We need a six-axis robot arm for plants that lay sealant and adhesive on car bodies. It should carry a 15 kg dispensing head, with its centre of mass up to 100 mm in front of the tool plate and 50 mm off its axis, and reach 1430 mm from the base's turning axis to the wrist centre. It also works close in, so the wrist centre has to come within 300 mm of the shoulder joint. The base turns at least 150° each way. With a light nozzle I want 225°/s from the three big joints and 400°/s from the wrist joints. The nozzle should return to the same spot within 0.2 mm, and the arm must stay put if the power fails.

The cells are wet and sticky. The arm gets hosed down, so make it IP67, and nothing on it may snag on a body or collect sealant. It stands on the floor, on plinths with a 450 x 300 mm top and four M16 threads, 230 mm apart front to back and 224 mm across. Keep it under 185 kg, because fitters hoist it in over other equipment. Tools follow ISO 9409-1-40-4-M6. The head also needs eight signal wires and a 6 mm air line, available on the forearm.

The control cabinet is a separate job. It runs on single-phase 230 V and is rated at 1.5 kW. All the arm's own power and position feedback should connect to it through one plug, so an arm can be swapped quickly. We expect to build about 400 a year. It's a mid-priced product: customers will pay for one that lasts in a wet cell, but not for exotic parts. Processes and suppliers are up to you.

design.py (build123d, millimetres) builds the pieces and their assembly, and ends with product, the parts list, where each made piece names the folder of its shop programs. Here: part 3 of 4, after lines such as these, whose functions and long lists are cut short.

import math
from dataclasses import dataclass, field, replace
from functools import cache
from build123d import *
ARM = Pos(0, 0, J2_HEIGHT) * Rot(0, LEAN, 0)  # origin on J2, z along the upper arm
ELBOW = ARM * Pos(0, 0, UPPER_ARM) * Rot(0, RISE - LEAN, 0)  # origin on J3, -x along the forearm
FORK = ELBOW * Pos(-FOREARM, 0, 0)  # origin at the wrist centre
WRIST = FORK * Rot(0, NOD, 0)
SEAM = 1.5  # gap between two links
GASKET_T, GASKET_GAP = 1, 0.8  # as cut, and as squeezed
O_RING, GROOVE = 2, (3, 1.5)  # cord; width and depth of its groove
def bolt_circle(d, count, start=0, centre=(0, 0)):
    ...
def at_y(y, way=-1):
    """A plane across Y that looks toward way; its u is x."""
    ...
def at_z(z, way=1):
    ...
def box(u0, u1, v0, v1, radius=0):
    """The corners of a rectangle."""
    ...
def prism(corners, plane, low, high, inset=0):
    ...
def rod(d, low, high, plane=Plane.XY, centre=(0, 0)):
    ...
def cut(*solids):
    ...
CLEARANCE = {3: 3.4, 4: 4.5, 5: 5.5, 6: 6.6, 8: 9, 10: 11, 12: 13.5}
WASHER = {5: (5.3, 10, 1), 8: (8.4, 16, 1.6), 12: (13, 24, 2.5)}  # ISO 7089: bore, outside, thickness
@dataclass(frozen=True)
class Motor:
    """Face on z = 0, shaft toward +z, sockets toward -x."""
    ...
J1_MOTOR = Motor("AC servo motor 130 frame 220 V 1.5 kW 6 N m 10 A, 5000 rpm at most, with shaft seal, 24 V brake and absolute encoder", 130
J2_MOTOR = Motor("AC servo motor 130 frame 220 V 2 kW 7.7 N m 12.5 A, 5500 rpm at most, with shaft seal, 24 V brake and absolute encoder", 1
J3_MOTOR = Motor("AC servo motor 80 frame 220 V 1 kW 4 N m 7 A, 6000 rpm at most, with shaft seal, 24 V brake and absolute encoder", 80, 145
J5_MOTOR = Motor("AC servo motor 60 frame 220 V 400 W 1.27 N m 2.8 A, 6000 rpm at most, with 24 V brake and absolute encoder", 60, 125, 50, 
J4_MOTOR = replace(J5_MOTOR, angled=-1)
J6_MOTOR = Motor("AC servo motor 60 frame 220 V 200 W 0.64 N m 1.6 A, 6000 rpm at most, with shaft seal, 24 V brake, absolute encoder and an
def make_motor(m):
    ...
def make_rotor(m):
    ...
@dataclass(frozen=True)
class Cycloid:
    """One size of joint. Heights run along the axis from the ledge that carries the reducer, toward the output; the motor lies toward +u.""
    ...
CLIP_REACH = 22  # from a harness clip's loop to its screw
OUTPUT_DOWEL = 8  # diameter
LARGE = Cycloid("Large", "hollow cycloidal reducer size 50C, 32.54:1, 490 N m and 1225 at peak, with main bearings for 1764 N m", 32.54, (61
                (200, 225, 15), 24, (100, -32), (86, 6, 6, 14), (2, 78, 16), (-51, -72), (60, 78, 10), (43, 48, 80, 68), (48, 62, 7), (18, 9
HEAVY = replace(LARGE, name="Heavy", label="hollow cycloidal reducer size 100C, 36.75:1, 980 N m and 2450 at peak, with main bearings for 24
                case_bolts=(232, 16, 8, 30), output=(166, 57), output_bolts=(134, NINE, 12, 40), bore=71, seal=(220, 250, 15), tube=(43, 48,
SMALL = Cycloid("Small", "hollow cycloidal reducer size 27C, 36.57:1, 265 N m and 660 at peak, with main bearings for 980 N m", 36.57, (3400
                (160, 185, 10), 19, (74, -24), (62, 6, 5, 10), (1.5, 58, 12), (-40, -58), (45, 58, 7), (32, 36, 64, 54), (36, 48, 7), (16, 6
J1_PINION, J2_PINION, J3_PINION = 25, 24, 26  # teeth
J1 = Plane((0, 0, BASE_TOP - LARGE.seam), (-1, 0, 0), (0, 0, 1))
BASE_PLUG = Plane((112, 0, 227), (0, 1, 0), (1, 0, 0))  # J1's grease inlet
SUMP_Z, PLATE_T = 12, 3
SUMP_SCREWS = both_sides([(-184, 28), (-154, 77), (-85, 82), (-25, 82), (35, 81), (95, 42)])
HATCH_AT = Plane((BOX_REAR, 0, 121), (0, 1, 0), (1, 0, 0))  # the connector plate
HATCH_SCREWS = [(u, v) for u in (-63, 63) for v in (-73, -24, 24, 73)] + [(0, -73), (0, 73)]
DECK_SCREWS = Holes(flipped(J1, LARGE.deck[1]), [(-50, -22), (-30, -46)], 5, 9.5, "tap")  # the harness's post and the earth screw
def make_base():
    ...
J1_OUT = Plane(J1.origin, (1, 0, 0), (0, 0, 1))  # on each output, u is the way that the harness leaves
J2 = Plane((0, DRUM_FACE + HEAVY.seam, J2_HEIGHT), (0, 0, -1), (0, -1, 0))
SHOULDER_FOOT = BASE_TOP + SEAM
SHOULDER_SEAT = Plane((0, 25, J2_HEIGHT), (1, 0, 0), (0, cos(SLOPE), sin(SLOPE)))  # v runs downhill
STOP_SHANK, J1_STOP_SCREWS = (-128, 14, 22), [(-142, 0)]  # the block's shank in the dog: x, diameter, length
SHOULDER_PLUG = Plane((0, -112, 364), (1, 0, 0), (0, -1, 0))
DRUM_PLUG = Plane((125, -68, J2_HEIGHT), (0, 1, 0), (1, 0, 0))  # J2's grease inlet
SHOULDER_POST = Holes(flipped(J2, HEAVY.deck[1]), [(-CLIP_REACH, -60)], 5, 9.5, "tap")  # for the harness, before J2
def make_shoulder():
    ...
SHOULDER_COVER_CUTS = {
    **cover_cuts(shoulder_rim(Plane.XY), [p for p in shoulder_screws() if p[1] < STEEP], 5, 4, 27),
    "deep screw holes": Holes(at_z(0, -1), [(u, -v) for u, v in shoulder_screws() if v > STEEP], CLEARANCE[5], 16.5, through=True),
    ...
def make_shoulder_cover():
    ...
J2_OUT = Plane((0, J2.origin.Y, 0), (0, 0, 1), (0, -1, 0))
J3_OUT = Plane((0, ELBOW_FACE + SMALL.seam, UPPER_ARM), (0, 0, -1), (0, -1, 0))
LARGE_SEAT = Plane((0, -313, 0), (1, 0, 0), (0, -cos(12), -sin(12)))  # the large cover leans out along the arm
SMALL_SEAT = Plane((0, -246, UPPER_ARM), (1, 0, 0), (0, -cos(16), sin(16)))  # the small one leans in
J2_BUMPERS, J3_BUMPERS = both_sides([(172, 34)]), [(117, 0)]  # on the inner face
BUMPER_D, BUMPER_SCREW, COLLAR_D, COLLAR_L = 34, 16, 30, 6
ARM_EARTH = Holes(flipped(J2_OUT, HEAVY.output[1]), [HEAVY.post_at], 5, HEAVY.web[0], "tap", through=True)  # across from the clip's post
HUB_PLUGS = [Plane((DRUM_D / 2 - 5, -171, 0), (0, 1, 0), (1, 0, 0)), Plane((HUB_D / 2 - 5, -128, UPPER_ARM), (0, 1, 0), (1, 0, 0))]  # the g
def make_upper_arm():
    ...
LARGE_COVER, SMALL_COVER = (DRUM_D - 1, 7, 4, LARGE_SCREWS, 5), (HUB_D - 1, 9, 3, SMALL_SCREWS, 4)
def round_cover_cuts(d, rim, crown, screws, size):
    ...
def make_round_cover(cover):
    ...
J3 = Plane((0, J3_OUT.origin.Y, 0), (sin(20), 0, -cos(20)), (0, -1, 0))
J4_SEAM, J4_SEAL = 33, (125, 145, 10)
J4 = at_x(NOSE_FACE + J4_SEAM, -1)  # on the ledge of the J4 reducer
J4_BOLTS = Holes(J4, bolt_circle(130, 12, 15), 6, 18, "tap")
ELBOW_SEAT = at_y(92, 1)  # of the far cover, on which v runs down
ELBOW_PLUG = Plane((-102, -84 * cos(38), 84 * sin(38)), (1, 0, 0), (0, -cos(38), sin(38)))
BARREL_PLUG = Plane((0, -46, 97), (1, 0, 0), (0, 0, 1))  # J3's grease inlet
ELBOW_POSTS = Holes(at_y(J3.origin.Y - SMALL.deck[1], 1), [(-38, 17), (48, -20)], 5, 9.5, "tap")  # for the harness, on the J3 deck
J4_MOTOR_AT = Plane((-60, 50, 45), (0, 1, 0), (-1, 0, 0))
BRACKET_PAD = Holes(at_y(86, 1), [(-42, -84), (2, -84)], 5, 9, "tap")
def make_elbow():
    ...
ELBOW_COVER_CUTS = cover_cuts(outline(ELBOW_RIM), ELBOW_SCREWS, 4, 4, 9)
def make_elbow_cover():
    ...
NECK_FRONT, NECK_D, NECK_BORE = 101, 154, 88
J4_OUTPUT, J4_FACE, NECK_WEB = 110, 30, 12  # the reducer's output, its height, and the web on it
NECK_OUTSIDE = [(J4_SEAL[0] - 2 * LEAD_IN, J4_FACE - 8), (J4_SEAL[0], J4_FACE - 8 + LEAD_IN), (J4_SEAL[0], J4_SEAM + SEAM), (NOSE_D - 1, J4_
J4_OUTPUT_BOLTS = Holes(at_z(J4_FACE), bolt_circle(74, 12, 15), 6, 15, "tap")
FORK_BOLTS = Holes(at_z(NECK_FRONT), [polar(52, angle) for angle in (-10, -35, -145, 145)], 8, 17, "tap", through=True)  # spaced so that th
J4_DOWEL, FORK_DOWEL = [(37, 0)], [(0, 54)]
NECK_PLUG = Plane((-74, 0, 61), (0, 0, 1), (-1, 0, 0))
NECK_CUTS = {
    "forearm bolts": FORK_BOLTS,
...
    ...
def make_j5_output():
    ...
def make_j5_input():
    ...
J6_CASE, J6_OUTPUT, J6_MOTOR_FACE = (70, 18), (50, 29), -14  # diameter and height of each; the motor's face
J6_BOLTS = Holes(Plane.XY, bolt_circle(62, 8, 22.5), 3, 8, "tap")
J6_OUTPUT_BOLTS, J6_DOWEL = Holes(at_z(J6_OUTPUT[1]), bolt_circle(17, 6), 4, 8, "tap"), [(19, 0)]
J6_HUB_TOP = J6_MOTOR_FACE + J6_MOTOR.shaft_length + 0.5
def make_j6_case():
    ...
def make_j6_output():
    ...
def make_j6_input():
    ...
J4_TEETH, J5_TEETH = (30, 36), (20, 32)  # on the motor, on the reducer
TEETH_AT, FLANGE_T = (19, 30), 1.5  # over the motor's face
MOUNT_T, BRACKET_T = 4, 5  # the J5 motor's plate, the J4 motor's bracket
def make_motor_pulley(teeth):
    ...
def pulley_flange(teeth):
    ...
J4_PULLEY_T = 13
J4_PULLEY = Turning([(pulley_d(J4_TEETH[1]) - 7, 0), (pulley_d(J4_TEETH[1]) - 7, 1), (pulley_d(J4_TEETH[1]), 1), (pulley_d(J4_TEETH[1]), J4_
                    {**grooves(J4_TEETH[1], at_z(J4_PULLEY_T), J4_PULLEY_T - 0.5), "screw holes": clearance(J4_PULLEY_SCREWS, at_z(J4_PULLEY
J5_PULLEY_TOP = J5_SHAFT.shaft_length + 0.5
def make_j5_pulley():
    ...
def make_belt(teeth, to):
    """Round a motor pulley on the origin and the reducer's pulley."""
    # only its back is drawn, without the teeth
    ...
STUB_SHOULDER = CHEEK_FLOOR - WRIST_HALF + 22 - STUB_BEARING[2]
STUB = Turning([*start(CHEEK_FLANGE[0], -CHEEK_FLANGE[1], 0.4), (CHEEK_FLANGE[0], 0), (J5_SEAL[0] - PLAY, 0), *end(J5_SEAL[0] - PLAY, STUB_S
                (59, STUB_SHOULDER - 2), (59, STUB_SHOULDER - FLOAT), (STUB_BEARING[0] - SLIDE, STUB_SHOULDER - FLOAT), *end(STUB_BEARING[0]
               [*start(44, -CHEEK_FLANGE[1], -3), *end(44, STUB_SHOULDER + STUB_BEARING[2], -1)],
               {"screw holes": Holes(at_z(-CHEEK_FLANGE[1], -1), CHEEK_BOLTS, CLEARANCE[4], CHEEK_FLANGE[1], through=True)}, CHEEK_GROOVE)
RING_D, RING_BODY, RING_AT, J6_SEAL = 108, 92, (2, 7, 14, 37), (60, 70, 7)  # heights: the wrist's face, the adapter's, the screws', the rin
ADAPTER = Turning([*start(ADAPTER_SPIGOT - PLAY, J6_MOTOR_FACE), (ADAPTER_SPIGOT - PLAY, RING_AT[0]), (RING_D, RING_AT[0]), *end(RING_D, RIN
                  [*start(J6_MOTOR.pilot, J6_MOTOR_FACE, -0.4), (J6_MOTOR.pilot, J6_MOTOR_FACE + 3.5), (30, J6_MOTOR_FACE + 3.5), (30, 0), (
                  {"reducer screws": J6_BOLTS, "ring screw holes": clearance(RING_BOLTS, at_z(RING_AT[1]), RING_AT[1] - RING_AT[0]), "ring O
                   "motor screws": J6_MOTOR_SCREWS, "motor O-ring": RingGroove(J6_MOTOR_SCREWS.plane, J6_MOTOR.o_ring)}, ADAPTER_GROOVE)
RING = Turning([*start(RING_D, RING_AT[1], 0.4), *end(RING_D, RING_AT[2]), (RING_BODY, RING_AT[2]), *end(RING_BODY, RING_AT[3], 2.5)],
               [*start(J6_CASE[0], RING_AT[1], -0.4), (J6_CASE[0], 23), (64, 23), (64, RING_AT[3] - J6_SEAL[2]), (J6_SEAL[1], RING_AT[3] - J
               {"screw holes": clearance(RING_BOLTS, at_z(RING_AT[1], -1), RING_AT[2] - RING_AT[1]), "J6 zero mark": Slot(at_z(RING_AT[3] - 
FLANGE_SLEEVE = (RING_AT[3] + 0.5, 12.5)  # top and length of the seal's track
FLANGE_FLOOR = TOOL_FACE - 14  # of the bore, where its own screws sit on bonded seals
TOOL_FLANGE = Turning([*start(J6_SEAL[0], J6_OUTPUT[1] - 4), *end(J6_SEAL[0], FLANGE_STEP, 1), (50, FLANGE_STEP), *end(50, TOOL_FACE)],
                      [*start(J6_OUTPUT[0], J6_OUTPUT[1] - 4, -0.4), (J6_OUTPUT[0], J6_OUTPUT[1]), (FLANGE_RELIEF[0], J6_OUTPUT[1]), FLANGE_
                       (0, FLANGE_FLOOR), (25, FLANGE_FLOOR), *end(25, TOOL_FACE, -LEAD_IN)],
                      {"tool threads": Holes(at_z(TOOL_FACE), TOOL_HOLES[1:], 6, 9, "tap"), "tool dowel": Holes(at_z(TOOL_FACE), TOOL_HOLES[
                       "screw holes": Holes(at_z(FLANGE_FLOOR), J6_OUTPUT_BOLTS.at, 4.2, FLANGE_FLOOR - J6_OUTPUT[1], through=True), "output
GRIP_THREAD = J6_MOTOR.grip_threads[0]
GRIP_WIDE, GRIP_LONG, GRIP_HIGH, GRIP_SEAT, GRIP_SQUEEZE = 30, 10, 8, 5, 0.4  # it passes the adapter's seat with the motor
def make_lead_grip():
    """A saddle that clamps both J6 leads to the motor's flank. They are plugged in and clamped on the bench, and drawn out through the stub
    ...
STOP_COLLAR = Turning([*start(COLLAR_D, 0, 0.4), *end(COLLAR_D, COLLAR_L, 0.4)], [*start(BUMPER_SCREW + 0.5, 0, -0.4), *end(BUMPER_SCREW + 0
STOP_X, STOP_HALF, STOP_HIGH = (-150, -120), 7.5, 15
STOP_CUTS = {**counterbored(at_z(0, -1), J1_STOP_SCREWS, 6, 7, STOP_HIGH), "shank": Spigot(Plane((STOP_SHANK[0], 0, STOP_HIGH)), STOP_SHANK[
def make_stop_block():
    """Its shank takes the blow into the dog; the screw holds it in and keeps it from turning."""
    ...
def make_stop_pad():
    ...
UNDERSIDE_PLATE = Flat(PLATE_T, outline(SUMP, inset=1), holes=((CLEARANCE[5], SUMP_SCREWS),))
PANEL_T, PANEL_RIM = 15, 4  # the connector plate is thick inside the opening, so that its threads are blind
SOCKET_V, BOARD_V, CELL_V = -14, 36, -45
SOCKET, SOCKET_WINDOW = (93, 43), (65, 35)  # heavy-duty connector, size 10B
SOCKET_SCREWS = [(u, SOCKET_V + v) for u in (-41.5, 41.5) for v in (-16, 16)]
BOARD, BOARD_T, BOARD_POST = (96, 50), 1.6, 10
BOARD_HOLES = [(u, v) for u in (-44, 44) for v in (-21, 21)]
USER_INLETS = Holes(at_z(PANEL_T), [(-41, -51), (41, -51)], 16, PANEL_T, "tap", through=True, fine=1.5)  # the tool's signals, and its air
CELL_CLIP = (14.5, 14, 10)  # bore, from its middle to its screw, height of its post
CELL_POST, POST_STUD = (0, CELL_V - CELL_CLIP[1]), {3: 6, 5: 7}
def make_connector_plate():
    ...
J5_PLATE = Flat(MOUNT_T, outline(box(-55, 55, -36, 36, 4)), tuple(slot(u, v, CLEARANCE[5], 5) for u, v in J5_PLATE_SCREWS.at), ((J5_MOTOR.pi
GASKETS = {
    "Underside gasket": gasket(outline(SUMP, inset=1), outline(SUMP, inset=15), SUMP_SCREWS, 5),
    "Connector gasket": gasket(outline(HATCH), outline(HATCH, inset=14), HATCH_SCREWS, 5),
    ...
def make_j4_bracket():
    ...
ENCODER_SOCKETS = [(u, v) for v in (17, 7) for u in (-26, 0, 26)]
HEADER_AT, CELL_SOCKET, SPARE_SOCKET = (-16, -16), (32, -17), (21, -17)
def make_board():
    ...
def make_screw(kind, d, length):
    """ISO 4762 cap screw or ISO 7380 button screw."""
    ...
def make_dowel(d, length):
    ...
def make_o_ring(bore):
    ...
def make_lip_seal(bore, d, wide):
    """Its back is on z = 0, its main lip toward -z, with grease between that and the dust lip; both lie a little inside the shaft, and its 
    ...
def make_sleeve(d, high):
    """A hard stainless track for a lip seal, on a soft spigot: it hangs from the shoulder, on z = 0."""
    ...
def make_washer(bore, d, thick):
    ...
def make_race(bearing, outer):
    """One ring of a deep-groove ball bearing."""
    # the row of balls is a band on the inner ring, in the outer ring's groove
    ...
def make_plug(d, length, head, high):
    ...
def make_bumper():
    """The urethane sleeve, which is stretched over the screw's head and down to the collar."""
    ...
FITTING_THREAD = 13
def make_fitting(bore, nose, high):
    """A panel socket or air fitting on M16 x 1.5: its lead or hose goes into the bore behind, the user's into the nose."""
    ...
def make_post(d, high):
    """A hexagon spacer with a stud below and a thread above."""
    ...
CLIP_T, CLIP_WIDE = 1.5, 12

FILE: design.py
def make_clip(bore, reach):
    """A cushioned P-clip: its tab lies on z = 0 round the origin, its loop runs along x, toward -y."""
    loop = Plane((0, -reach, 0), (0, 1, 0), (1, 0, 0))
    with BuildPart() as part:
        add([rod(bore + 2 * CLIP_T, -CLIP_WIDE / 2, CLIP_WIDE / 2, loop), prism(box(-CLIP_WIDE / 2, CLIP_WIDE / 2, -reach, 5.5), Plane.XY, 0, CLIP_T)])
        cut(rod(bore, -CLIP_WIDE, CLIP_WIDE, loop), rod(CLEARANCE[5], 0, CLIP_T))
    return part.part


CELL = (14.5, 50)
BONDED_SEAL = (4.1, 7, 1)  # for M4


def make_cell():
    return Turning([(CELL[0], -CELL[1] / 2), *end(CELL[0], CELL[1] / 2)], [(0, -CELL[1] / 2), (0, CELL[1] / 2)]).part()


SOCKET_FLANGE, SOCKET_HIGH, SOCKET_REAR = 4, 14, -20
# The 10B frame takes three standard modules, each 14.6 wide: 8 contacts of 16 A, 17 of 10 A, and 36 of 4 A.
MODULE_WIDE, MODULE_LONG, MODULE_PITCH = 14.6, 30, 14.7
MODULES = {-1: (2.5, (4, 4), 7, 7.4), 0: (1.6, (6, 5, 6), 4.6, 4.8), 1: (1, (9, 9, 9, 9), 3.2, 3.2)}  # by place: pin's diameter, pins in each row, pitch of the rows and in them


def make_socket():
    (long, wide), (inner, narrow) = SOCKET, SOCKET_WINDOW
    with BuildPart() as part:
        add([prism(box(-long / 2, long / 2, -wide / 2, wide / 2, 4), Plane.XY, 0, SOCKET_FLANGE), prism(box(-36, 36, -wide / 2, wide / 2, 4), Plane.XY, 0, SOCKET_HIGH)])
        add(prism(box(-inner / 2, inner / 2, -narrow / 2, narrow / 2, 3), Plane.XY, SOCKET_REAR, 0, 0.5))
        cut(prism([(-31, -16), (31, -16), (31, 12), (27, 16), (-31, 16)], Plane.XY, SOCKET_FLANGE, SOCKET_HIGH))
        for place, (d, rows, across, along) in MODULES.items():
            middle = Plane((place * MODULE_PITCH, 0, SOCKET_FLANGE))
            add(prism(box(-MODULE_WIDE / 2, MODULE_WIDE / 2, -MODULE_LONG / 2, MODULE_LONG / 2, 1), middle, 0, 1))
            add([rod(d, 0, SOCKET_HIGH - SOCKET_FLANGE - 3, middle, ((k - (len(rows) - 1) / 2) * across, (n - (count - 1) / 2) * along)) for k, count in enumerate(rows) for n in range(count)])
        add([rod(5, -wide / 2 - 4, wide / 2 + 4, at_y(0), (u, 9)) - rod(6, 2 - wide / 2, wide / 2 - 2, at_y(0), (u, 9)) for u in (-13.5, 13.5)])  # pins for the plug's levers
        cut(*[rod(CLEARANCE[4], 0, SOCKET_FLANGE, centre=(u, v - SOCKET_V)) for u, v in SOCKET_SCREWS])
    return part.part


COUPLER_D, COUPLER_LONG = 17, 56


def make_coupler():
    """The plug on the J6 motor's leads, in the harness's socket."""
    half, neck = COUPLER_LONG / 2, COUPLER_D - 3
    return Turning([*start(neck, -half), (neck, 8 - half), (COUPLER_D, 11 - half), (COUPLER_D, 8), (neck, 8), (neck, 9), (COUPLER_D, 9), (COUPLER_D, half - 8), (neck, half - 5), *end(neck, half)], [(0, -half), (0, half)]).part()


# ------------------------------------------------------------------ where things go
def up(height, turn=0):
    return Pos(0, 0, height) * Rot(0, 0, turn)


OVER = Rot(180, 0, 0)


@dataclass(frozen=True)
class Drive:
    """One of J1 to J3: the frames of its housing and of the link on its output, and their bodies."""

    name: str
    size: str
    copy: int
    unit: Cycloid
    teeth: int
    motor: Motor
    at: Location
    out: Location
    housing: str
    link: str
    plugs: float = 0  # how far the motor is turned on its bolts, for its plugs

    @property
    def motor_at(self):
        return self.at * Pos(self.unit.offset(self.teeth), 0, self.unit.deck[1])

    @property
    def stator_at(self):
        return self.motor_at * up(0, self.plugs)

    @property
    def rotor_at(self):
        """With a gap of the pinion toward the centre gear."""
        return self.motor_at * up(0, 180 / self.teeth * (1 - self.teeth % 2))

    @property
    def post_at(self):
        return self.out * Pos(*self.unit.post_at) * up(self.unit.output[1] + self.unit.web[0], self.unit.clip[2])

    @property
    def shoulder_at(self):
        """On the link, where its spigot begins."""
        return self.out * up(self.unit.seam + SEAM)

    @property
    def ratio(self):
        return self.unit.ratio * self.unit.gear[1] / self.teeth

    def own(self, *pieces):
        """Its copies of the pieces that go with its reducer, and of those that joints of one size share."""
        with_reducer = ("reducer case", "reducer carrier", "reducer input", "output seal", "wear sleeve", "case O-ring", "output O-ring", "guard tube", "tube O-ring")
        return [f"{self.unit.name} {piece}-1" if piece in with_reducer else f"{self.size} {piece}-{self.copy}" for piece in pieces]


D1 = Drive("J1", "Large", 1, LARGE, J1_PINION, J1_MOTOR, J1.location, J1_OUT.location, "base", "shoulder")
D2 = Drive("J2", "Large", 2, HEAVY, J2_PINION, J2_MOTOR, J2.location, ARM * J2_OUT.location, "shoulder", "upper arm")
D3 = Drive("J3", "Small", 1, SMALL, J3_PINION, J3_MOTOR, ELBOW * J3.location, ARM * J3_OUT.location, "elbow", "upper arm", -90)
DRIVES = (D1, D2, D3)
AT_J4, J4_DRIVE = ELBOW * J4.location, ELBOW * J4_MOTOR_AT.location
AT_J5, OUT_J5, J5_DRIVE = FORK * J5.location, WRIST * J5.location, FORK * J5_MOTOR_AT.location
AT_STUB = FORK * at_y(CHEEK_FLOOR).location
AT_J6 = WRIST * J6.location
J6_DRIVE = AT_J6 * up(J6_MOTOR_FACE, 180)
J4_PULLEY_AT = AT_J4 * up(J4_COUPLING) * OVER
UNDERSIDE = at_z(SUMP_Z, -1).location
EARTH_AT, ARM_EARTH_AT = DECK_SCREWS.places()[1], ARM * ARM_EARTH.places(-ARM_EARTH.depth)[0] * OVER
PANEL = HATCH_AT.location * up(GASKET_GAP + PANEL_RIM - PANEL_T)  # on the inner face of the connector plate
SOCKET_AT = PANEL * Pos(0, SOCKET_V, PANEL_T + GASKET_GAP)
BOARD_AT = PANEL * Pos(0, BOARD_V, -BOARD_POST) * Rot(0, 180, 0)
CELL_AT = PANEL * Pos(*CELL_POST) * OVER
STOP_AT = up(SHOULDER_FOOT - STOP_HIGH)

STOP_PADS = [STOP_AT * Pos(sum(STOP_X) / 2, 0, STOP_HIGH / 2) * at_y(way * STOP_HALF, way).location for way in (-1, 1)]
GRIP_AT = J6_DRIVE * GRIP_THREAD.places()[0]
SIGNAL_IN, AIR_IN = (PANEL * at for at in USER_INLETS.places())
SIGNAL_OUT, AIR_OUT = FORK * USER_PORT.location, FORK * AIR_PORT.location
SEATS = {"Shoulder": SHOULDER_SEAT.location, "Large round": ARM * LARGE_SEAT.location, "Small round": ARM * SMALL_SEAT.location, "Elbow": ELBOW * ELBOW_SEAT.location}
SIDE_SEATS = [FORK * at_y(way * FORK_HALF, way).location for way in (-1, 1)]
PLUGS = [SHOULDER_PLUG.location, ELBOW * ELBOW_PLUG.location, AT_J4 * NECK_PLUG.location]
GREASE_PLUGS = [BASE_PLUG.location, DRUM_PLUG.location, *[ARM * plug.location for plug in HUB_PLUGS], ELBOW * BARREL_PLUG.location]
BUMPERS = [d.shoulder_at * Pos(*p) * OVER for d, spots in ((D2, J2_BUMPERS), (D3, J3_BUMPERS)) for p in spots]
GASKET_AT, COVER_AT = up((GASKET_GAP - GASKET_T) / 2), up(GASKET_GAP)
# A clip has the bore of the bundle that it grips; the guide clips are wider, and let theirs turn and slide
CLIP_SIZES = {"Harness clip": (26, CLIP_REACH), "Arm clip": (23, CLIP_REACH), "Guide clip": (28, CLIP_REACH), "Bundle clip": (17, 17), "Branch clip": (14, 16), "Lead clip": (11, 14)}  # bore, from its middle to its screw
POSTS = {"Long post": 60, "Shoulder post": 40, "Middle post": 25, "Short post": CELL_CLIP[2]}


@dataclass(frozen=True)
class Clip:
    """A clip on its post; the harness runs through it outward along the frame's x (way 1), or against it."""

    body: str
    piece: str
    post: str
    at: Location
    way: int

    @property
    def top(self):
        return self.at * up(POSTS[self.post])


CLIPS = {
    "Base": Clip("base", "Harness clip", "Long post", DECK_SCREWS.places()[0] * up(0, 180), -1),
    "J1": Clip("shoulder", "Harness clip", "Shoulder post", D1.post_at, -1),
    "Shoulder": Clip("shoulder", "Guide clip", "Shoulder post", SHOULDER_POST.places()[0] * up(0, 90), 1),
    "J2": Clip("upper arm", "Arm clip", "Long post", D2.post_at, 1),
    "J3": Clip("upper arm", "Guide clip", "Long post", D3.post_at, -1),
    "Elbow": Clip("elbow", "Bundle clip", "Middle post", ELBOW * ELBOW_POSTS.places()[0], -1),
    "Branch": Clip("elbow", "Branch clip", "Middle post", ELBOW * ELBOW_POSTS.places()[1] * up(0, 180), -1),
    "Roof": Clip("forearm", "Bundle clip", "Short post", FORK * ROOF_CLIP.places()[0] * up(0, 180), 1),
    "Forearm": Clip("forearm", "Lead clip", "Short post", FORK * FORK_CLIPS.places()[0] * up(0, 180), 1),
    "Coupler": Clip("forearm", "Bundle clip", "Short post", FORK * FORK_CLIPS.places()[1] * up(0, 180), 1),
}
COUPLER_AT = CLIPS["Coupler"].top * Pos(0, -CLIP_SIZES["Bundle clip"][1]) * Rot(0, 90, 0)


def posts(name):
    return [clip.at * make_post(5, POSTS[name]) for clip in CLIPS.values() if clip.post == name]


def clips(name):
    return [clip.top * make_clip(*CLIP_SIZES[name]) for clip in CLIPS.values() if clip.piece == name]


@dataclass(frozen=True)
class Screws:
    """Like screws that go in at one step: their heads bear on a frame's plane."""

    body: str
    d: int
    length: int
    frame: Location
    at: tuple = ((0, 0),)
    kind: str = "ISO4762"

    def copies(self):
        return [self.frame * Pos(*p) * make_screw(self.kind, self.d, self.length) for p in self.at]


def under(frame, height, places):
    """Frame and places for screws that go in from below."""
    return frame * up(height) * OVER, [(u, -v) for u, v in places]


def motor_screws(body, m, frame, length):
    return Screws(body, m.screw, length, *under(frame, -m.flange, m.holes))


def drive_screws(d):
    c, m = d.unit, d.motor
    return {
        f"{d.name} case bolt": Screws(d.housing, *c.case_bolts[2:], d.at * up(c.case[2]), c.case_at),
        f"{d.name} output bolt": Screws(d.link, *c.output_bolts[2:], d.out * up(c.output[1] + c.web[0] + c.washer[2]), c.output_at),
        f"{d.name} gear screw": Screws(f"{d.name} input", *c.gear_bolts[2:], *under(d.at, c.gear_top - c.gear[2] + c.gear_bolts[2] + 0.5, bolt_circle(*c.gear_bolts[:2]))),
        f"{d.name} tube screw": Screws(d.link, 4, 10, d.out * up(c.output[1] + TUBE_FLANGE), c.tube_holes.at),
        f"{d.name} motor screw": motor_screws(d.housing, m, d.motor_at, 25 if m.screw == 8 else 16),
        f"{d.name} pinion screw": Screws(f"{d.name} rotor", m.end_screw, 16, d.rotor_at * up(m.shaft_length + 0.5 + END_WASHER_T)),
    }


def cover_screws(body, seat, cuts, size, length, notches="screw notches"):
    return Screws(body, size, length, seat * COVER_AT * cuts[notches].plane.location, cuts[notches].at)


# The screws of reducers, gears, flange and stops are class 12.9. All that sit on a drive or a moving link go in with thread locker.
SCREWS = {
    **drive_screws(D1), **drive_screws(D2), **drive_screws(D3),
    "Underside screw": Screws("base", 5, 10, UNDERSIDE * up(GASKET_GAP + PLATE_T), SUMP_SCREWS),
    "Connector plate screw": Screws("base", 5, 12, PANEL * up(PANEL_T), HATCH_SCREWS, "ISO7380"),
    "Connector screw": Screws("base", 4, 10, PANEL * up(PANEL_T + GASKET_GAP + SOCKET_FLANGE), SOCKET_SCREWS),
    "Board screw": Screws("base", 3, 6, BOARD_AT * up(BOARD_T), BOARD_HOLES),
    "Battery clip screw": Screws("base", 5, 8, CELL_AT * up(CELL_CLIP[2] + CLIP_T)),
    "Earth screw": Screws("base", 5, 8, EARTH_AT * up(1)),
    "Arm earth screw": Screws("upper arm", 5, 10, ARM_EARTH_AT * up(1)),
    **{f"{name} clip screw": Screws(clip.body, 5, 8, clip.top * up(CLIP_T)) for name, clip in CLIPS.items()},
    "J2 stop screw": Screws("upper arm", BUMPER_SCREW, 25, *under(D2.shoulder_at, -COLLAR_L, J2_BUMPERS)),
    "J3 stop screw": Screws("upper arm", BUMPER_SCREW, 25, *under(D3.shoulder_at, -COLLAR_L, J3_BUMPERS)),
    "Stop block screw": Screws("shoulder", 6, 20, STOP_AT * STOP_CUTS["screw holes"].plane.location, J1_STOP_SCREWS),
    "Shoulder cover screw": cover_screws("shoulder", SEATS["Shoulder"], SHOULDER_COVER_CUTS, 5, 12),
    "Long cover screw": cover_screws("shoulder", SEATS["Shoulder"], SHOULDER_COVER_CUTS, 5, 25, "deep screw notches"),
    "Large cover screw": cover_screws("upper arm", SEATS["Large round"], round_cover_cuts(*LARGE_COVER), 5, 12),
    "Small cover screw": cover_screws("upper arm", SEATS["Small round"], round_cover_cuts(*SMALL_COVER), 4, 14),
    "Elbow cover screw": cover_screws("elbow", SEATS["Elbow"], ELBOW_COVER_CUTS, 4, 12),
    "Belt cover screw": cover_screws("forearm", SIDE_SEATS[0], SIDE_COVER_CUTS, 4, 12),
    "Cable cover screw": cover_screws("forearm", SIDE_SEATS[1], SIDE_COVER_CUTS, 4, 12),
    "J4 case bolt": Screws("elbow", 6, 25, AT_J4 * up(J4_FLANGE), J4_BOLTS.at),
    "J4 output bolt": Screws("forearm", 6, 25, AT_J4 * up(J4_FACE + NECK_WEB), J4_OUTPUT_BOLTS.at),
    "J4 tube screw": Screws("forearm", 3, 8, AT_J4 * up(J4_FACE + TUBE_FLANGE), J4_TUBE_SCREWS.at),
    "J4 pulley screw": Screws("J4 input", 4, 20, J4_PULLEY_AT * up(J4_PULLEY_T), J4_PULLEY_SCREWS.at),
    "J4 motor screw": motor_screws("elbow", J4_MOTOR, J4_DRIVE, 14),
    "J4 bracket screw": Screws("elbow", 5, 12, ELBOW * BRACKET_PAD.plane.location * up(BRACKET_T + 1), BRACKET_PAD.at, "ISO7380"),
    "J4 flange screw": Screws("J4 rotor", 4, 10, J4_DRIVE * up(TEETH_AT[1] + FLANGE_T), kind="ISO7380"),
    "Forearm bolt": Screws("forearm", 8, 25, AT_J4 * up(NECK_FRONT + 12), FORK_BOLTS.at),
    "J5 case bolt": Screws("forearm", 4, 12, *under(AT_J5, -CHEEK_FLANGE[1], CHEEK_BOLTS)),
    "J5 output bolt": Screws("wrist", 4, 16, OUT_J5 * up(J5_OUTPUT + J5_WEB), J5_OUTPUT_AT),
    "Stub bolt": Screws("forearm", 4, 12, *under(AT_STUB, -CHEEK_FLANGE[1], CHEEK_BOLTS)),
    "J5 motor screw": motor_screws("forearm", J5_MOTOR, J5_DRIVE, 12),
    "J5 plate screw": Screws("forearm", 5, 12, J5_DRIVE * up(MOUNT_T + 1), J5_PLATE_SCREWS.at),
    "J5 flange screw": Screws("J5 rotor", 4, 10, J5_DRIVE * up(TEETH_AT[1] + FLANGE_T), kind="ISO7380"),
    "J5 pulley screw": Screws("J5 input", 4, 10, AT_J5 * OVER * up(J5_PULLEY_TOP + FLANGE_T), kind="ISO7380"),
    "J6 motor screw": motor_screws("wrist", J6_MOTOR, J6_DRIVE, 14),
    "Grip screw": Screws("wrist", GRIP_THREAD.d, 10, GRIP_AT * up(GRIP_SEAT)),
    "J6 case bolt": Screws("wrist", 3, 25, AT_J6 * up(J6_CASE[1]), J6_BOLTS.at),
    "J6 hub screw": Screws("J6 rotor", 4, 12, AT_J6 * up(J6_HUB_TOP + 2)),
    "Ring screw": Screws("wrist", 4, 20, AT_J6 * up(RING_AT[2]), RING_BOLTS.at),
    "Flange screw": Screws("flange", 4, 16, AT_J6 * up(FLANGE_FLOOR + BONDED_SEAL[2]), J6_OUTPUT_BOLTS.at),
}


def washers(sizes, *names):
    """One under the head of each of these screws."""
    one = make_washer(*sizes)
    return [SCREWS[name].frame * Pos(*p, -sizes[2]) * one for name in names for p in SCREWS[name].at]


# ------------------------------------------------------------------ harness
POWER_D, ENCODER_D = {"J1": 9, "J2": 9, "J3": 7, "J4": 6, "J5": 6, "J6": 6}, 5
LEADS = {**{f"{axis} power": (d, "orange") for axis, d in POWER_D.items()}, **{f"{axis} encoder": (ENCODER_D, "green") for axis in POWER_D}, "signals": (5, "grey"), "air": (6, "blue"), "earth": (3.5, "yellow green")}
FLAT = Location()


def lay(clip, start, outer, inner=()):
    """Radius and angle of each lead in the bundle that a clip grips: these side by side along its cushion, from an angle on, and three in the middle."""
    places, step = {lead: (2.9, start + 60 + 120 * k) for k, lead in enumerate(inner)}, 360 / sum(LEADS[lead][0] for lead in outer)
    for lead in outer:
        d = LEADS[lead][0]
        places[lead], start = ((CLIP_SIZES[clip][0] - d) / 2, start + step * d / 2), start + step * d
    return places


ROUND_THE_CORE, CORE = ["J6 power", "air", "J4 encoder", "J4 power", "J3 encoder", "J3 power", "earth", "J5 power"], ["J5 encoder", "J6 encoder", "signals"]
J1_LAY, ARM_LAY = lay("Harness clip", 240, ["J2 power", "J2 encoder", *ROUND_THE_CORE], CORE), lay("Arm clip", 0, ROUND_THE_CORE, CORE)
WRIST_LAY = lay("Bundle clip", 330, ["J6 power", "air", "J6 encoder", "J5 encoder", "signals", "J5 power"])
BRANCH_LAY = lay("Branch clip", 30, ["J4 encoder", "J3 encoder", "J3 power", "J4 power"])
J6_LAY = lay("Lead clip", -98, ["J6 power", "J6 encoder"])
J1_LEADS = {"J1 power": (22, 210), "J1 encoder": (18, 120)}  # tied on outside the bundle, in the base


def spot(body, frame, point, way):
    """A point on a cable's way, given in a frame, with the cable's direction there."""
    return body, (frame * Pos(*point)).position, Vector(*way).normalized().transform(Plane(frame).reverse_transform, True)


def strand(route, side, radius, angle):
    """One cable of a bundle, which keeps its place in it from bend to bend; angles count from side, at the first point."""
    offset, before, points = Vector(*side).rotate(Axis((0, 0, 0), route[0][2]), angle) * radius, route[0][2], []
    for body, point, way in route:
        offset -= (before + way) * (offset.dot(way) / (1 + before.dot(way)))
        before = way
        points.append((body, point + offset, way))
    return points


def plug(body, frame, motor, side):
    point, way = motor.socket(side)
    return spot(body, frame, point, [-v for v in way])


def clip_spots(name):
    """Into a clip's loop, and out of it."""
    clip = CLIPS[name]
    return [spot(clip.body, clip.top, (side * clip.way * CLIP_WIDE / 2, -CLIP_SIZES[clip.piece][1], 0), (clip.way, 0, 0)) for side in (-1, 1)]


def tube_spots(d, low, bend):
    """From the motor's side of a joint to its output, where a bend of this radius leads to the height of its clip."""
    high = d.unit.output[1] + d.unit.web[0] + POSTS[CLIPS[d.name].post] - bend
    return [spot(d.housing, d.at, (0, 0, d.unit.deck[1] - low), (0, 0, 1)), spot(d.link, d.out, (0, 0, high), (0, 0, 1))]


def bends(body, frame, rows):
    return [spot(body, frame, *row) for row in rows]


def backward(route):
    return [(body, point, -way) for body, point, way in reversed(route)]


# one turn in the base lets the connector plate come 100 out, with the battery and the board on it
SERVICE_LOOP = bends("base", FLAT, [((64, 42, 134), (-1, 0.1, 0)), ((14, 38, 87), (0, -0.2, -1)), ((60, 12, 38), (1, -0.4, 0)), ((108, -10, 82), (0, -0.05, 1))]) + clip_spots("Base")
# half a turn on the shoulder's floor, a whole one in the forearm and another in its cheek give J1, J4 and J5 their free lengths
J1_LOOP = bends("shoulder", FLAT, [((-28, -28, 366), (-0.8, -0.4, 0.3)), ((-89, 11, 378), (0.1, 1, -0.1)), ((-27, 80, 374), (1, 0, 0))])
J4_LOOP = bends("forearm", FORK, [((363, 30, -26), (-1, 0, 0)), ((295, -29, -22), (0, -1, 0.1)), ((346, -76, -12), (1, 0, 0.1)), ((407, -24, 5), (0, 1, 0.1))])
J5_LOOP = bends("forearm", FORK, [((115, 80, -32), (-1, 0, 0)), ((83, 84, 0), (0, 0.1, 1)), ((115, 88, 32), (1, 0.1, 0)), ((147, 92, 0), (0, 0.1, -1)), ((115, 96, -32), (-1, 0, 0)), ((31, 99, 0), (-1, 0, 0))])
THROUGH_J1 = [*SERVICE_LOOP, *tube_spots(D1, 4, 55), *J1_LOOP, *clip_spots("J1"), spot("shoulder", FLAT, (95, 38, 424), (0, 0, 1))]
THROUGH_J2 = [spot("shoulder", FLAT, (101, 10, 532), (0, -0.1, 1)), *clip_spots("Shoulder"), *tube_spots(D2, -10, 62), *clip_spots("J2")]
THROUGH_J3 = [spot("upper arm", ARM, (0, -225, 380), (0, 0.08, 1)), *clip_spots("J3"), *backward(tube_spots(D3, -8, 47))]
THROUGH_J4 = [*clip_spots("Elbow"), spot("elbow", AT_J4, (0, 0, -46), (0, 0, 1)), spot("forearm", AT_J4, (0, 0, NECK_FRONT + 10), (0, 0, 1)), *J4_LOOP, *clip_spots("Roof")]


def behind(body, fitting, way):
    """Where a lead leaves a panel fitting (way -1), or enters it (1)."""
    return spot(body, fitting, (0, 0, -FITTING_THREAD), (0, 0, way))


def from_base(lead):
    """Power leads start at their modules of the connector and the earth at its frame, encoder leads at the board, the user's lines at their own fittings."""
    if lead == "earth":
        return spot("base", SOCKET_AT, (29, -14, SOCKET_REAR), (0, 0, -1))
    if lead in ("signals", "air"):
        return behind("base", SIGNAL_IN if lead == "signals" else AIR_IN, -1)
    k = int(lead[1]) - 1
    if "power" in lead:
        return spot("base", SOCKET_AT, (-MODULE_PITCH, 14 * k - 7, SOCKET_REAR) if k < 2 else (0, 7.5 * (3.5 - k), SOCKET_REAR), (0, 0, -1))
    return spot("base", BOARD_AT, (*ENCODER_SOCKETS[k], BOARD_T), (0, 0, 1))


# The bends that single leads take from the last clip to their plugs: points and directions in the frame of their link
LAST_BENDS = {
    "J2 power": [((104, 22, 576), (-0.1, 0.1, 1)), ((57, 30, 611), (-1, 0.1, -0.1))],
    "J2 encoder": [((52, 44, 544), (-1, 0, 1)), ((3, 40, 583), (-1, -0.2, -0.1))],
    "J3 power": [((85, 18, -24), (0.1, 0.3, -0.9))],
    "J3 encoder": [((79, 21, -22), (0, 1, -1))],
    "J4 power": [((87, 12, 32), (0, 0.1, 0.9)), ((70, 14, 51), (-0.8, 0, 0.1))],
    "J4 encoder": [((71, 6, 22), (0, 0.2, 0.9)), ((45, 11, 48), (-0.7, 0.2, 0.4))],
    "J6 power": [((314, 52, 5), (-0.7, 0.8, 0))],
    "J6 encoder": [((313, 58, -1), (-1, 0.6, 0))],
    "signals": [((303, 7, 39), (0.1, -1, 0.3)), ((359, -24, 25), (0.7, -0.4, -0.3)), ((417, -49, 2), (0.2, 0.1, -0.8))],
    "air": [((330, 46, 12), (0.1, 0.8, 0.2)), ((354, 63, 13), (1, -0.2, -0.1)), ((394, 50, 5), (1, -0.4, -0.2))],
}


def in_forearm(lead, side):
    """From the roof clip to the J5 motor, the J6 coupler, or the user's fittings."""
    if "J5" in lead:
        return [plug("forearm", J5_DRIVE, J5_MOTOR, side)]
    last = at_coupler(lead, -1) if "J6" in lead else [behind("forearm", SIGNAL_OUT if lead == "signals" else AIR_OUT, 1)]
    return bends("forearm", FORK, LAST_BENDS[lead]) + last


def at_coupler(lead, end):
    """Where a J6 lead meets the coupler's rear (-1) or its front (1)."""
    return strand([spot("forearm", COUPLER_AT, (0, 0, end * COUPLER_LONG / 2), (0, 0, 1))], Plane(FORK).z_dir, *J6_LAY[lead])


def j6_tail(lead):
    """The J6 motor's own lead: from the coupler through its clip, round the loop in the cheek, through the stub and under the grip."""
    side = 1 if "power" in lead else -1
    (x, y, _), grip = J6_MOTOR.socket(side)[0], -J6_MOTOR.grip - GRIP_LONG / 2
    return [*at_coupler(lead, 1), *strand(clip_spots("Forearm") + J5_LOOP, Plane(FORK).z_dir, *J6_LAY[lead]),
            *bends("wrist", J6_DRIVE, [((x - 43, y * 0.6, grip - 19), (1, 0, 0)), ((x - 19, y, grip - 19), (1, 0, 0)), ((x, y, grip), (0, 0, 1))]), plug("wrist", J6_DRIVE, J6_MOTOR, side)]


def lead_way(lead):
    """From the connector plate through each clip and guard tube to the lead's end."""
    side, across, upright = 1 if "power" in lead else -1, (0, 1, 0), tuple(Plane(ELBOW).z_dir)
    if "J1" in lead:
        return [from_base(lead), *strand(SERVICE_LOOP, across, *J1_LEADS[lead]), plug("base", D1.stator_at, J1_MOTOR, side)]
    way = [from_base(lead), *strand(THROUGH_J1, across, *J1_LAY[lead])]
    if "J2" in lead:
        return [*way, *bends("shoulder", FLAT, LAST_BENDS[lead]), plug("shoulder", D2.stator_at, J2_MOTOR, side)]
    if lead == "earth":
        return [*way, *strand(THROUGH_J2, across, *ARM_LAY[lead]), spot("upper arm", ARM_EARTH_AT, (32, 8, 32), (0, -0.4, -1)), spot("upper arm", ARM_EARTH_AT, (5, 0, 4), (-1, 0, -0.2))]
    way += strand(THROUGH_J2 + THROUGH_J3, across, *ARM_LAY[lead])
    if lead in BRANCH_LAY:
        last = plug("elbow", D3.stator_at, J3_MOTOR, side) if "J3" in lead else plug("elbow", J4_DRIVE, J4_MOTOR, side)
        return [*way, *strand(clip_spots("Branch"), upright, *BRANCH_LAY[lead]), *bends("elbow", ELBOW, LAST_BENDS[lead]), last]
    return way + strand(THROUGH_J4, upright, *WRIST_LAY[lead]) + in_forearm(lead, side)


def cable(d, colour, way):
    return {"d": d, "finish": f"{colour} rubber", "through": [[body, [round(v, 2) for v in point], [round(v, 3) for v in heading]] for body, point, heading in way]}


def panel_leads():
    """The ribbon of encoder lines from the connector to the board, the battery's lead, and the earth to the base."""
    def inward(u, v, depth, way):
        return spot("base", PANEL, (u, v, -depth), way)

    header, socket = (-HEADER_AT[0], BOARD_V + HEADER_AT[1]), (-CELL_SOCKET[0], BOARD_V + CELL_SOCKET[1])
    rear, face, cell = -(PANEL_T + GASKET_GAP + SOCKET_REAR), BOARD_POST + BOARD_T, CELL_CLIP[2]
    return [cable(1, "grey", [inward(header[0], SOCKET_V + 4, rear, (0, 0, -1)), inward(header[0], (header[1] + SOCKET_V + 4) / 2, 28, (0, 1, 0)), inward(*header, face, (0, 0, 1))]),
            cable(2.5, "red", [inward(-CELL[1] / 2, CELL_V, cell, (-1, 0, 0)), inward(-36, CELL_V + 12, cell + 4, (-0.3, 1, 0)), inward(socket[0] - 4, socket[1] - 12, 28, (0.3, 1, 0)), inward(*socket, face, (0, 0, 1))]),
            cable(3.5, "yellow green", [inward(-29, SOCKET_V - 14, rear, (0, 0, -1)), spot("base", FLAT, (100, -48, 52), (-1, -0.3, -0.2)), spot("base", FLAT, (52, -62, 100), (-0.3, 0, 1)), spot("base", EARTH_AT, (0, 0, 6), (0, 0, -1))])]


if __name__ == "__main__":
    large_gear = make_centre_gear(LARGE)
    side_cover, side_gasket, rotor_400 = make_side_cover(), GASKETS["Side gasket"].part(), make_rotor(J5_MOTOR)
    small_flange = pulley_flange(J5_TEETH[0]).part()
    assembly = Compound(children=[
        Location() * make_base(),  # Base-1
        UNDERSIDE * GASKET_AT * GASKETS["Underside gasket"].part(),  # Underside gasket-1
        UNDERSIDE * COVER_AT * UNDERSIDE_PLATE.part(),  # Underside plate-1
        HATCH_AT.location * GASKET_AT * GASKETS["Connector gasket"].part(),  # Connector gasket-1
        PANEL * make_connector_plate(),  # Connector plate-1
        PANEL * up(PANEL_T) * GASKET_AT * GASKETS["Socket gasket"].part(),  # Socket gasket-1
        SOCKET_AT * make_socket(),  # Connector-1
        *[BOARD_AT * Pos(*p, -BOARD_POST) * make_post(3, BOARD_POST) for p in BOARD_HOLES],  # Board post
        BOARD_AT * make_board(),  # Encoder board-1
        SIGNAL_IN * make_fitting(5, 12, 14),  # Signal inlet-1
        AIR_IN * make_fitting(6, 13, 14),  # Air inlet-1
        *[post for post in (*posts("Short post"), CELL_AT * make_post(5, CELL_CLIP[2]))],  # Short post
        CELL_AT * up(CELL_CLIP[2]) * make_clip(*CELL_CLIP[:2]),  # Battery clip-1
        CELL_AT * Pos(0, -CELL_CLIP[1], CELL_CLIP[2]) * Rot(0, 90, 0) * make_cell(),  # Battery-1
        Location() * make_shoulder(),  # Shoulder-1
        SEATS["Shoulder"] * GASKET_AT * GASKETS["Shoulder gasket"].part(),  # Shoulder gasket-1
        SEATS["Shoulder"] * COVER_AT * make_shoulder_cover(),  # Shoulder cover-1
        STOP_AT * make_stop_block(),  # Stop block-1
        *[at * make_stop_pad() for at in STOP_PADS],  # Stop pad
        ARM * make_upper_arm(),  # Upper arm-1
        SEATS["Large round"] * GASKET_AT * GASKETS["Large round gasket"].part(),  # Large round gasket-1
        SEATS["Large round"] * COVER_AT * make_round_cover(LARGE_COVER),  # Large round cover-1
        SEATS["Small round"] * GASKET_AT * GASKETS["Small round gasket"].part(),  # Small round gasket-1
        SEATS["Small round"] * COVER_AT * make_round_cover(SMALL_COVER),  # Small round cover-1
        *[at * STOP_COLLAR.part() for at in BUMPERS],  # Stop collar
        *[at * make_bumper() for at in BUMPERS],  # Bumper
        ELBOW * make_elbow(),  # Elbow housing-1
        SEATS["Elbow"] * GASKET_AT * GASKETS["Elbow gasket"].part(),  # Elbow gasket-1
        SEATS["Elbow"] * COVER_AT * make_elbow_cover(),  # Elbow cover-1
        AT_J4 * make_neck(),  # Neck-1
        FORK * make_forearm(),  # Forearm-1
        *[at * GASKET_AT * side_gasket for at in SIDE_SEATS],  # Side gasket
        *[at * COVER_AT * side_cover for at in SIDE_SEATS],  # Side cover
        SIGNAL_OUT * make_fitting(5, 19, 7),  # Signal outlet-1
        AIR_OUT * make_fitting(6, 13, 9),  # Air outlet-1
        *[FORK * at * make_plug(16, 8, 15, 2) for holes in THROAT.values() for at in holes.places()],  # Access plug
        *[at * make_plug(10, 8, 14, 3) for at in PLUGS],  # Screw plug
        *[at * make_plug(10, 8, 14, 3) for at in GREASE_PLUGS],  # Grease plug
        WRIST * make_wrist(),  # Wrist body-1
        GRIP_AT * make_lead_grip(),  # Lead grip-1
        COUPLER_AT * make_coupler(),  # J6 coupler-1

        D1.at * make_cycloid_case(LARGE),  # Large reducer case-1
        D1.out * make_cycloid_carrier(LARGE),  # Large reducer carrier-1
        D1.at * make_cycloid_input(LARGE),  # Large reducer input-1
        D1.at * up(LARGE.seam) * make_lip_seal(*LARGE.seal),  # Large output seal-1
        D1.shoulder_at * make_sleeve(LARGE.seal[0], LARGE.spigot),  # Large wear sleeve-1
        D1.at * LARGE.case_groove.ring() * make_o_ring(LARGE.case_groove.bore),  # Large case O-ring-1
        D1.out * up(LARGE.output[1] + GROOVE[1] / 2) * make_o_ring(LARGE.output_o_ring),  # Large output O-ring-1
        D1.out * cycloid_tube(LARGE).part(),  # Large guard tube-1
        D1.out * cycloid_tube(LARGE).o_ring_at * make_o_ring(cycloid_tube(LARGE).o_ring),  # Large tube O-ring-1
        D2.at * make_cycloid_case(HEAVY),  # Heavy reducer case-1
        D2.out * make_cycloid_carrier(HEAVY),  # Heavy reducer carrier-1
        D2.at * make_cycloid_input(HEAVY),  # Heavy reducer input-1
        D2.at * up(HEAVY.seam) * make_lip_seal(*HEAVY.seal),  # Heavy output seal-1
        D2.shoulder_at * make_sleeve(HEAVY.seal[0], HEAVY.spigot),  # Heavy wear sleeve-1
        D2.at * HEAVY.case_groove.ring() * make_o_ring(HEAVY.case_groove.bore),  # Heavy case O-ring-1
        D2.out * up(HEAVY.output[1] + GROOVE[1] / 2) * make_o_ring(HEAVY.output_o_ring),  # Heavy output O-ring-1
        D2.out * cycloid_tube(HEAVY).part(),  # Heavy guard tube-1
        D2.out * cycloid_tube(HEAVY).o_ring_at * make_o_ring(cycloid_tube(HEAVY).o_ring),  # Heavy tube O-ring-1
        *[d.at * large_gear for d in (D1, D2)],  # Large centre gear
        *[d.at * up(LARGE.deck[0] - LARGE.bearing[2]) * make_race(LARGE.bearing, True) for d in (D1, D2)],  # Large outer race
        *[d.at * up(LARGE.deck[0] - LARGE.bearing[2]) * make_race(LARGE.bearing, False) for d in (D1, D2)],  # Large inner race
        *[d.at * up(LARGE.deck[0] - LARGE.bearing[2] - 1 - LARGE.tube_seal[2]) * OVER * make_lip_seal(*LARGE.tube_seal) for d in (D1, D2)],  # Large tube seal
        *[d.motor_at * up(GROOVE[1] / 2) * make_o_ring(d.motor.o_ring) for d in (D1, D2)],  # Large motor O-ring
        *[d.rotor_at * up(d.motor.shaft_length + 0.5) * end_washer(d.motor).part() for d in (D1, D2)],  # Large end washer
        D3.at * make_cycloid_case(SMALL),  # Small reducer case-1
        D3.out * make_cycloid_carrier(SMALL),  # Small reducer carrier-1
        D3.at * make_cycloid_input(SMALL),  # Small reducer input-1
        D3.at * make_centre_gear(SMALL),  # Small centre gear-1
        D3.out * cycloid_tube(SMALL).part(),  # Small guard tube-1
        D3.at * up(SMALL.deck[0] - SMALL.bearing[2]) * make_race(SMALL.bearing, True),  # Small outer race-1
        D3.at * up(SMALL.deck[0] - SMALL.bearing[2]) * make_race(SMALL.bearing, False),  # Small inner race-1
        D3.at * up(SMALL.deck[0] - SMALL.bearing[2] - 1 - SMALL.tube_seal[2]) * OVER * make_lip_seal(*SMALL.tube_seal),  # Small tube seal-1
        D3.at * up(SMALL.seam) * make_lip_seal(*SMALL.seal),  # Small output seal-1
        D3.shoulder_at * make_sleeve(SMALL.seal[0], SMALL.spigot),  # Small wear sleeve-1
        D3.at * SMALL.case_groove.ring() * make_o_ring(SMALL.case_groove.bore),  # Small case O-ring-1
        D3.out * up(SMALL.output[1] + GROOVE[1] / 2) * make_o_ring(SMALL.output_o_ring),  # Small output O-ring-1
        D3.out * cycloid_tube(SMALL).o_ring_at * make_o_ring(cycloid_tube(SMALL).o_ring),  # Small tube O-ring-1
        D3.motor_at * up(GROOVE[1] / 2) * make_o_ring(J3_MOTOR.o_ring),  # Small motor O-ring-1

        D3.rotor_at * up(J3_MOTOR.shaft_length + 0.5) * end_washer(J3_MOTOR).part(),  # Small end washer-1
        D1.stator_at * make_motor(J1_MOTOR),  # J1 motor-1
        D1.rotor_at * make_rotor(J1_MOTOR),  # J1 rotor-1
        D1.rotor_at * make_pinion(LARGE, J1_PINION, J1_MOTOR),  # J1 pinion-1
        D2.stator_at * make_motor(J2_MOTOR),  # J2 motor-1
        D2.rotor_at * make_rotor(J2_MOTOR),  # J2 rotor-1
        D2.rotor_at * make_pinion(LARGE, J2_PINION, J2_MOTOR),  # J2 pinion-1
        D3.stator_at * make_motor(J3_MOTOR),  # J3 motor-1
        D3.rotor_at * make_rotor(J3_MOTOR),  # J3 rotor-1
        D3.rotor_at * make_pinion(SMALL, J3_PINION, J3_MOTOR),  # J3 pinion-1
        *[d.out * Pos(*d.unit.dowel_at[0], d.unit.output[1] - 11) * make_dowel(OUTPUT_DOWEL, 20) for d in DRIVES],  # Output dowel
        *[post for post in posts("Long post")],  # Long post
        *[post for post in posts("Shoulder post")],  # Shoulder post
        *[post for post in posts("Middle post")],  # Middle post
        *[clip for clip in clips("Harness clip")],  # Harness clip
        *[clip for clip in clips("Arm clip")],  # Arm clip
        *[clip for clip in clips("Guide clip")],  # Guide clip
        *[clip for clip in clips("Bundle clip")],  # Bundle clip
        *[clip for clip in clips("Branch clip")],  # Branch clip
        *[clip for clip in clips("Lead clip")],  # Lead clip

        AT_J4 * make_j4_case(),  # J4 reducer case-1
        AT_J4 * make_j4_output(),  # J4 reducer output-1
        AT_J4 * make_j4_input(),  # J4 reducer input-1
        AT_J4 * J4_TUBE.part(),  # J4 guard tube-1
        AT_J4 * up(J4_SEAM - J4_SEAL[2]) * OVER * make_lip_seal(*J4_SEAL),  # J4 seal-1
        AT_J4 * up(J4_SEAM + SEAM) * make_sleeve(J4_SEAL[0], J4_SEAM + SEAM - NECK_OUTSIDE[0][1]),  # J4 wear sleeve-1
        AT_J4 * NECK_CUTS["forearm O-ring"].ring() * make_o_ring(NECK_CUTS["forearm O-ring"].bore),  # Neck O-ring-1
        J4_PULLEY_AT * J4_PULLEY.part(),  # J4 driven pulley-1
        J4_DRIVE * make_j4_bracket(),  # J4 motor bracket-1
        J4_DRIVE * make_motor(J4_MOTOR),  # J4 motor-1
        J4_DRIVE * rotor_400,  # J4 rotor-1
        J4_DRIVE * make_motor_pulley(J4_TEETH[0]),  # J4 motor pulley-1
        J4_DRIVE * up(TEETH_AT[1]) * pulley_flange(J4_TEETH[0]).part(),  # Large pulley flange-1
        J4_DRIVE * make_belt(J4_TEETH, (-J4_MOTOR_AT.origin.Y, J4_MOTOR_AT.origin.Z)),  # J4 belt-1
        *[AT_J4 * Pos(*p, z) * make_dowel(6, 16) for p, z in ((J4_DOWEL[0], J4_FACE - 9), (FORK_DOWEL[0], NECK_FRONT - 8.5))],  # Neck dowel
        AT_J5 * make_j5_case(),  # J5 reducer case-1
        AT_J5 * up(J5_STEP) * OVER * make_sleeve(*J5_SLEEVE),  # J5 wear sleeve-1
        OUT_J5 * make_j5_output(),  # J5 reducer output-1
        AT_J5 * OVER * make_j5_input(),  # J5 reducer input-1
        *[at * make_dowel(4, 10) for at in (OUT_J5 * Pos(*J5_DOWEL[0], J5_OUTPUT - 6), AT_J6 * Pos(*J6_DOWEL[0], J6_OUTPUT[1] - 6))],  # Wrist dowel
        *[at * STUB.o_ring_at * make_o_ring(STUB.o_ring) for at in (AT_J5, AT_STUB)],  # Cheek O-ring
        AT_J5 * OVER * make_j5_pulley(),  # J5 driven pulley-1
        J5_DRIVE * J5_PLATE.part(),  # J5 motor plate-1
        J5_DRIVE * make_motor(J5_MOTOR),  # J5 motor-1
        J5_DRIVE * rotor_400,  # J5 rotor-1
        J5_DRIVE * make_motor_pulley(J5_TEETH[0]),  # J5 motor pulley-1
        *[at * small_flange for at in (J5_DRIVE * up(TEETH_AT[1]), AT_J5 * OVER * up(J5_PULLEY_TOP))],  # Small pulley flange
        J5_DRIVE * make_belt(J5_TEETH, (J5_MOTOR_AT.origin.X, 0)),  # J5 belt-1
        *[WRIST * at_y(way * (WRIST_HALF - J5_SEAL[2]), -way).location * make_lip_seal(*J5_SEAL) for way in (-1, 1)],  # J5 seal
        AT_STUB * STUB.part(),  # Stub-1
        AT_STUB * up(STUB_SHOULDER) * make_race(STUB_BEARING, True),  # Stub outer race-1
        AT_STUB * up(STUB_SHOULDER) * make_race(STUB_BEARING, False),  # Stub inner race-1
        AT_J6 * ADAPTER.part(),  # J6 adapter-1
        *[AT_J6 * at * make_o_ring(ADAPTER.o_ring) for at in (ADAPTER.o_ring_at, ADAPTER.cuts["ring O-ring"].ring())],  # J6 O-ring
        AT_J6 * ADAPTER.cuts["motor O-ring"].ring() * make_o_ring(J6_MOTOR.o_ring),  # J6 motor O-ring-1
        J6_DRIVE * make_motor(J6_MOTOR),  # J6 motor-1
        AT_J6 * up(J6_MOTOR_FACE) * make_rotor(J6_MOTOR),  # J6 rotor-1
        AT_J6 * make_j6_case(),  # J6 reducer case-1
        AT_J6 * make_j6_output(),  # J6 reducer output-1
        AT_J6 * make_j6_input(),  # J6 reducer input-1
        AT_J6 * RING.part(),  # Retaining ring-1
        AT_J6 * up(RING_AT[3]) * make_lip_seal(*J6_SEAL),  # J6 seal-1
        AT_J6 * TOOL_FLANGE.part(),  # Tool flange-1
        AT_J6 * up(FLANGE_SLEEVE[0]) * make_sleeve(J6_SEAL[0], FLANGE_SLEEVE[1]),  # J6 wear sleeve-1
        *[washer for washer in washers(WASHER[5], "Earth screw", "J4 bracket screw", "J5 plate screw", "Arm earth screw")],  # Washer
        *[washer for washer in washers(LARGE.washer, "J1 output bolt", "J2 output bolt")],  # Large output washer
        *[washer for washer in washers(SMALL.washer, "J3 output bolt")],  # Small output washer
        *[washer for washer in washers(BONDED_SEAL, "Flange screw")],  # Bonded seal

        *[screw for screw in SCREWS["J1 case bolt"].copies()],  # J1 case bolt
        *[screw for screw in SCREWS["J1 output bolt"].copies()],  # J1 output bolt
        *[screw for screw in SCREWS["J1 gear screw"].copies()],  # J1 gear screw
        *[screw for screw in SCREWS["J1 tube screw"].copies()],  # J1 tube screw
        *[screw for screw in SCREWS["J1 motor screw"].copies()],  # J1 motor screw
        *[screw for screw in SCREWS["J1 pinion screw"].copies()],  # J1 pinion screw
        *[screw for screw in SCREWS["J1 clip screw"].copies()],  # J1 clip screw
        *[screw for screw in SCREWS["J2 case bolt"].copies()],  # J2 case bolt
        *[screw for screw in SCREWS["J2 output bolt"].copies()],  # J2 output bolt
        *[screw for screw in SCREWS["J2 gear screw"].copies()],  # J2 gear screw
        *[screw for screw in SCREWS["J2 tube screw"].copies()],  # J2 tube screw
        *[screw for screw in SCREWS["J2 motor screw"].copies()],  # J2 motor screw
        *[screw for screw in SCREWS["J2 pinion screw"].copies()],  # J2 pinion screw
        *[screw for screw in SCREWS["J2 clip screw"].copies()],  # J2 clip screw
        *[screw for screw in SCREWS["J3 case bolt"].copies()],  # J3 case bolt
        *[screw for screw in SCREWS["J3 output bolt"].copies()],  # J3 output bolt
        *[screw for screw in SCREWS["J3 gear screw"].copies()],  # J3 gear screw
        *[screw for screw in SCREWS["J3 tube screw"].copies()],  # J3 tube screw
        *[screw for screw in SCREWS["J3 motor screw"].copies()],  # J3 motor screw
        *[screw for screw in SCREWS["J3 pinion screw"].copies()],  # J3 pinion screw
        *[screw for screw in SCREWS["J3 clip screw"].copies()],  # J3 clip screw
        *[screw for screw in SCREWS["Underside screw"].copies()],  # Underside screw
        *[screw for screw in SCREWS["Connector plate screw"].copies()],  # Connector plate screw
        *[screw for screw in SCREWS["Connector screw"].copies()],  # Connector screw
        *[screw for screw in SCREWS["Board screw"].copies()],  # Board screw
        *[screw for screw in SCREWS["Battery clip screw"].copies()],  # Battery clip screw
        *[screw for screw in SCREWS["Earth screw"].copies()],  # Earth screw
        *[screw for screw in SCREWS["Arm earth screw"].copies()],  # Arm earth screw
        *[screw for screw in SCREWS["Base clip screw"].copies()],  # Base clip screw
        *[screw for screw in SCREWS["Shoulder clip screw"].copies()],  # Shoulder clip screw
        *[screw for screw in SCREWS["Elbow clip screw"].copies()],  # Elbow clip screw
        *[screw for screw in SCREWS["Branch clip screw"].copies()],  # Branch clip screw
        *[screw for screw in SCREWS["Roof clip screw"].copies()],  # Roof clip screw
        *[screw for screw in SCREWS["J2 stop screw"].copies()],  # J2 stop screw
        *[screw for screw in SCREWS["J3 stop screw"].copies()],  # J3 stop screw
        *[screw for screw in SCREWS["Stop block screw"].copies()],  # Stop block screw
        *[screw for screw in SCREWS["Shoulder cover screw"].copies()],  # Shoulder cover screw
        *[screw for screw in SCREWS["Long cover screw"].copies()],  # Long cover screw
        *[screw for screw in SCREWS["Large cover screw"].copies()],  # Large cover screw
        *[screw for screw in SCREWS["Small cover screw"].copies()],  # Small cover screw
        *[screw for screw in SCREWS["Elbow cover screw"].copies()],  # Elbow cover screw
        *[screw for screw in SCREWS["Belt cover screw"].copies()],  # Belt cover screw
        *[screw for screw in SCREWS["Cable cover screw"].copies()],  # Cable cover screw
        *[screw for screw in SCREWS["J4 case bolt"].copies()],  # J4 case bolt
        *[screw for screw in SCREWS["J4 output bolt"].copies()],  # J4 output bolt
        *[screw for screw in SCREWS["J4 tube screw"].copies()],  # J4 tube screw
        *[screw for screw in SCREWS["J4 pulley screw"].copies()],  # J4 pulley screw
        *[screw for screw in SCREWS["J4 motor screw"].copies()],  # J4 motor screw
        *[screw for screw in SCREWS["J4 bracket screw"].copies()],  # J4 bracket screw
        *[screw for screw in SCREWS["J4 flange screw"].copies()],  # J4 flange screw
        *[screw for screw in SCREWS["Forearm bolt"].copies()],  # Forearm bolt
        *[screw for screw in SCREWS["Forearm clip screw"].copies()],  # Forearm clip screw
        *[screw for screw in SCREWS["Coupler clip screw"].copies()],  # Coupler clip screw
        *[screw for screw in SCREWS["J5 case bolt"].copies()],  # J5 case bolt
        *[screw for screw in SCREWS["J5 output bolt"].copies()],  # J5 output bolt
        *[screw for screw in SCREWS["Stub bolt"].copies()],  # Stub bolt
        *[screw for screw in SCREWS["J5 motor screw"].copies()],  # J5 motor screw
        *[screw for screw in SCREWS["J5 plate screw"].copies()],  # J5 plate screw
        *[screw for screw in SCREWS["J5 flange screw"].copies()],  # J5 flange screw
        *[screw for screw in SCREWS["J5 pulley screw"].copies()],  # J5 pulley screw
        *[screw for screw in SCREWS["J6 motor screw"].copies()],  # J6 motor screw
        *[screw for screw in SCREWS["Grip screw"].copies()],  # Grip screw
        *[screw for screw in SCREWS["J6 case bolt"].copies()],  # J6 case bolt
        *[screw for screw in SCREWS["J6 hub screw"].copies()],  # J6 hub screw
        *[screw for screw in SCREWS["Ring screw"].copies()],  # Ring screw
        *[screw for screw in SCREWS["Flange screw"].copies()],  # Flange screw
    ])

    # ---------------------------------------------------------------- pieces
    WHITE, BLACKENED, ZINC = "#f3f3f1 paint", "blackened steel", "zinc steel"
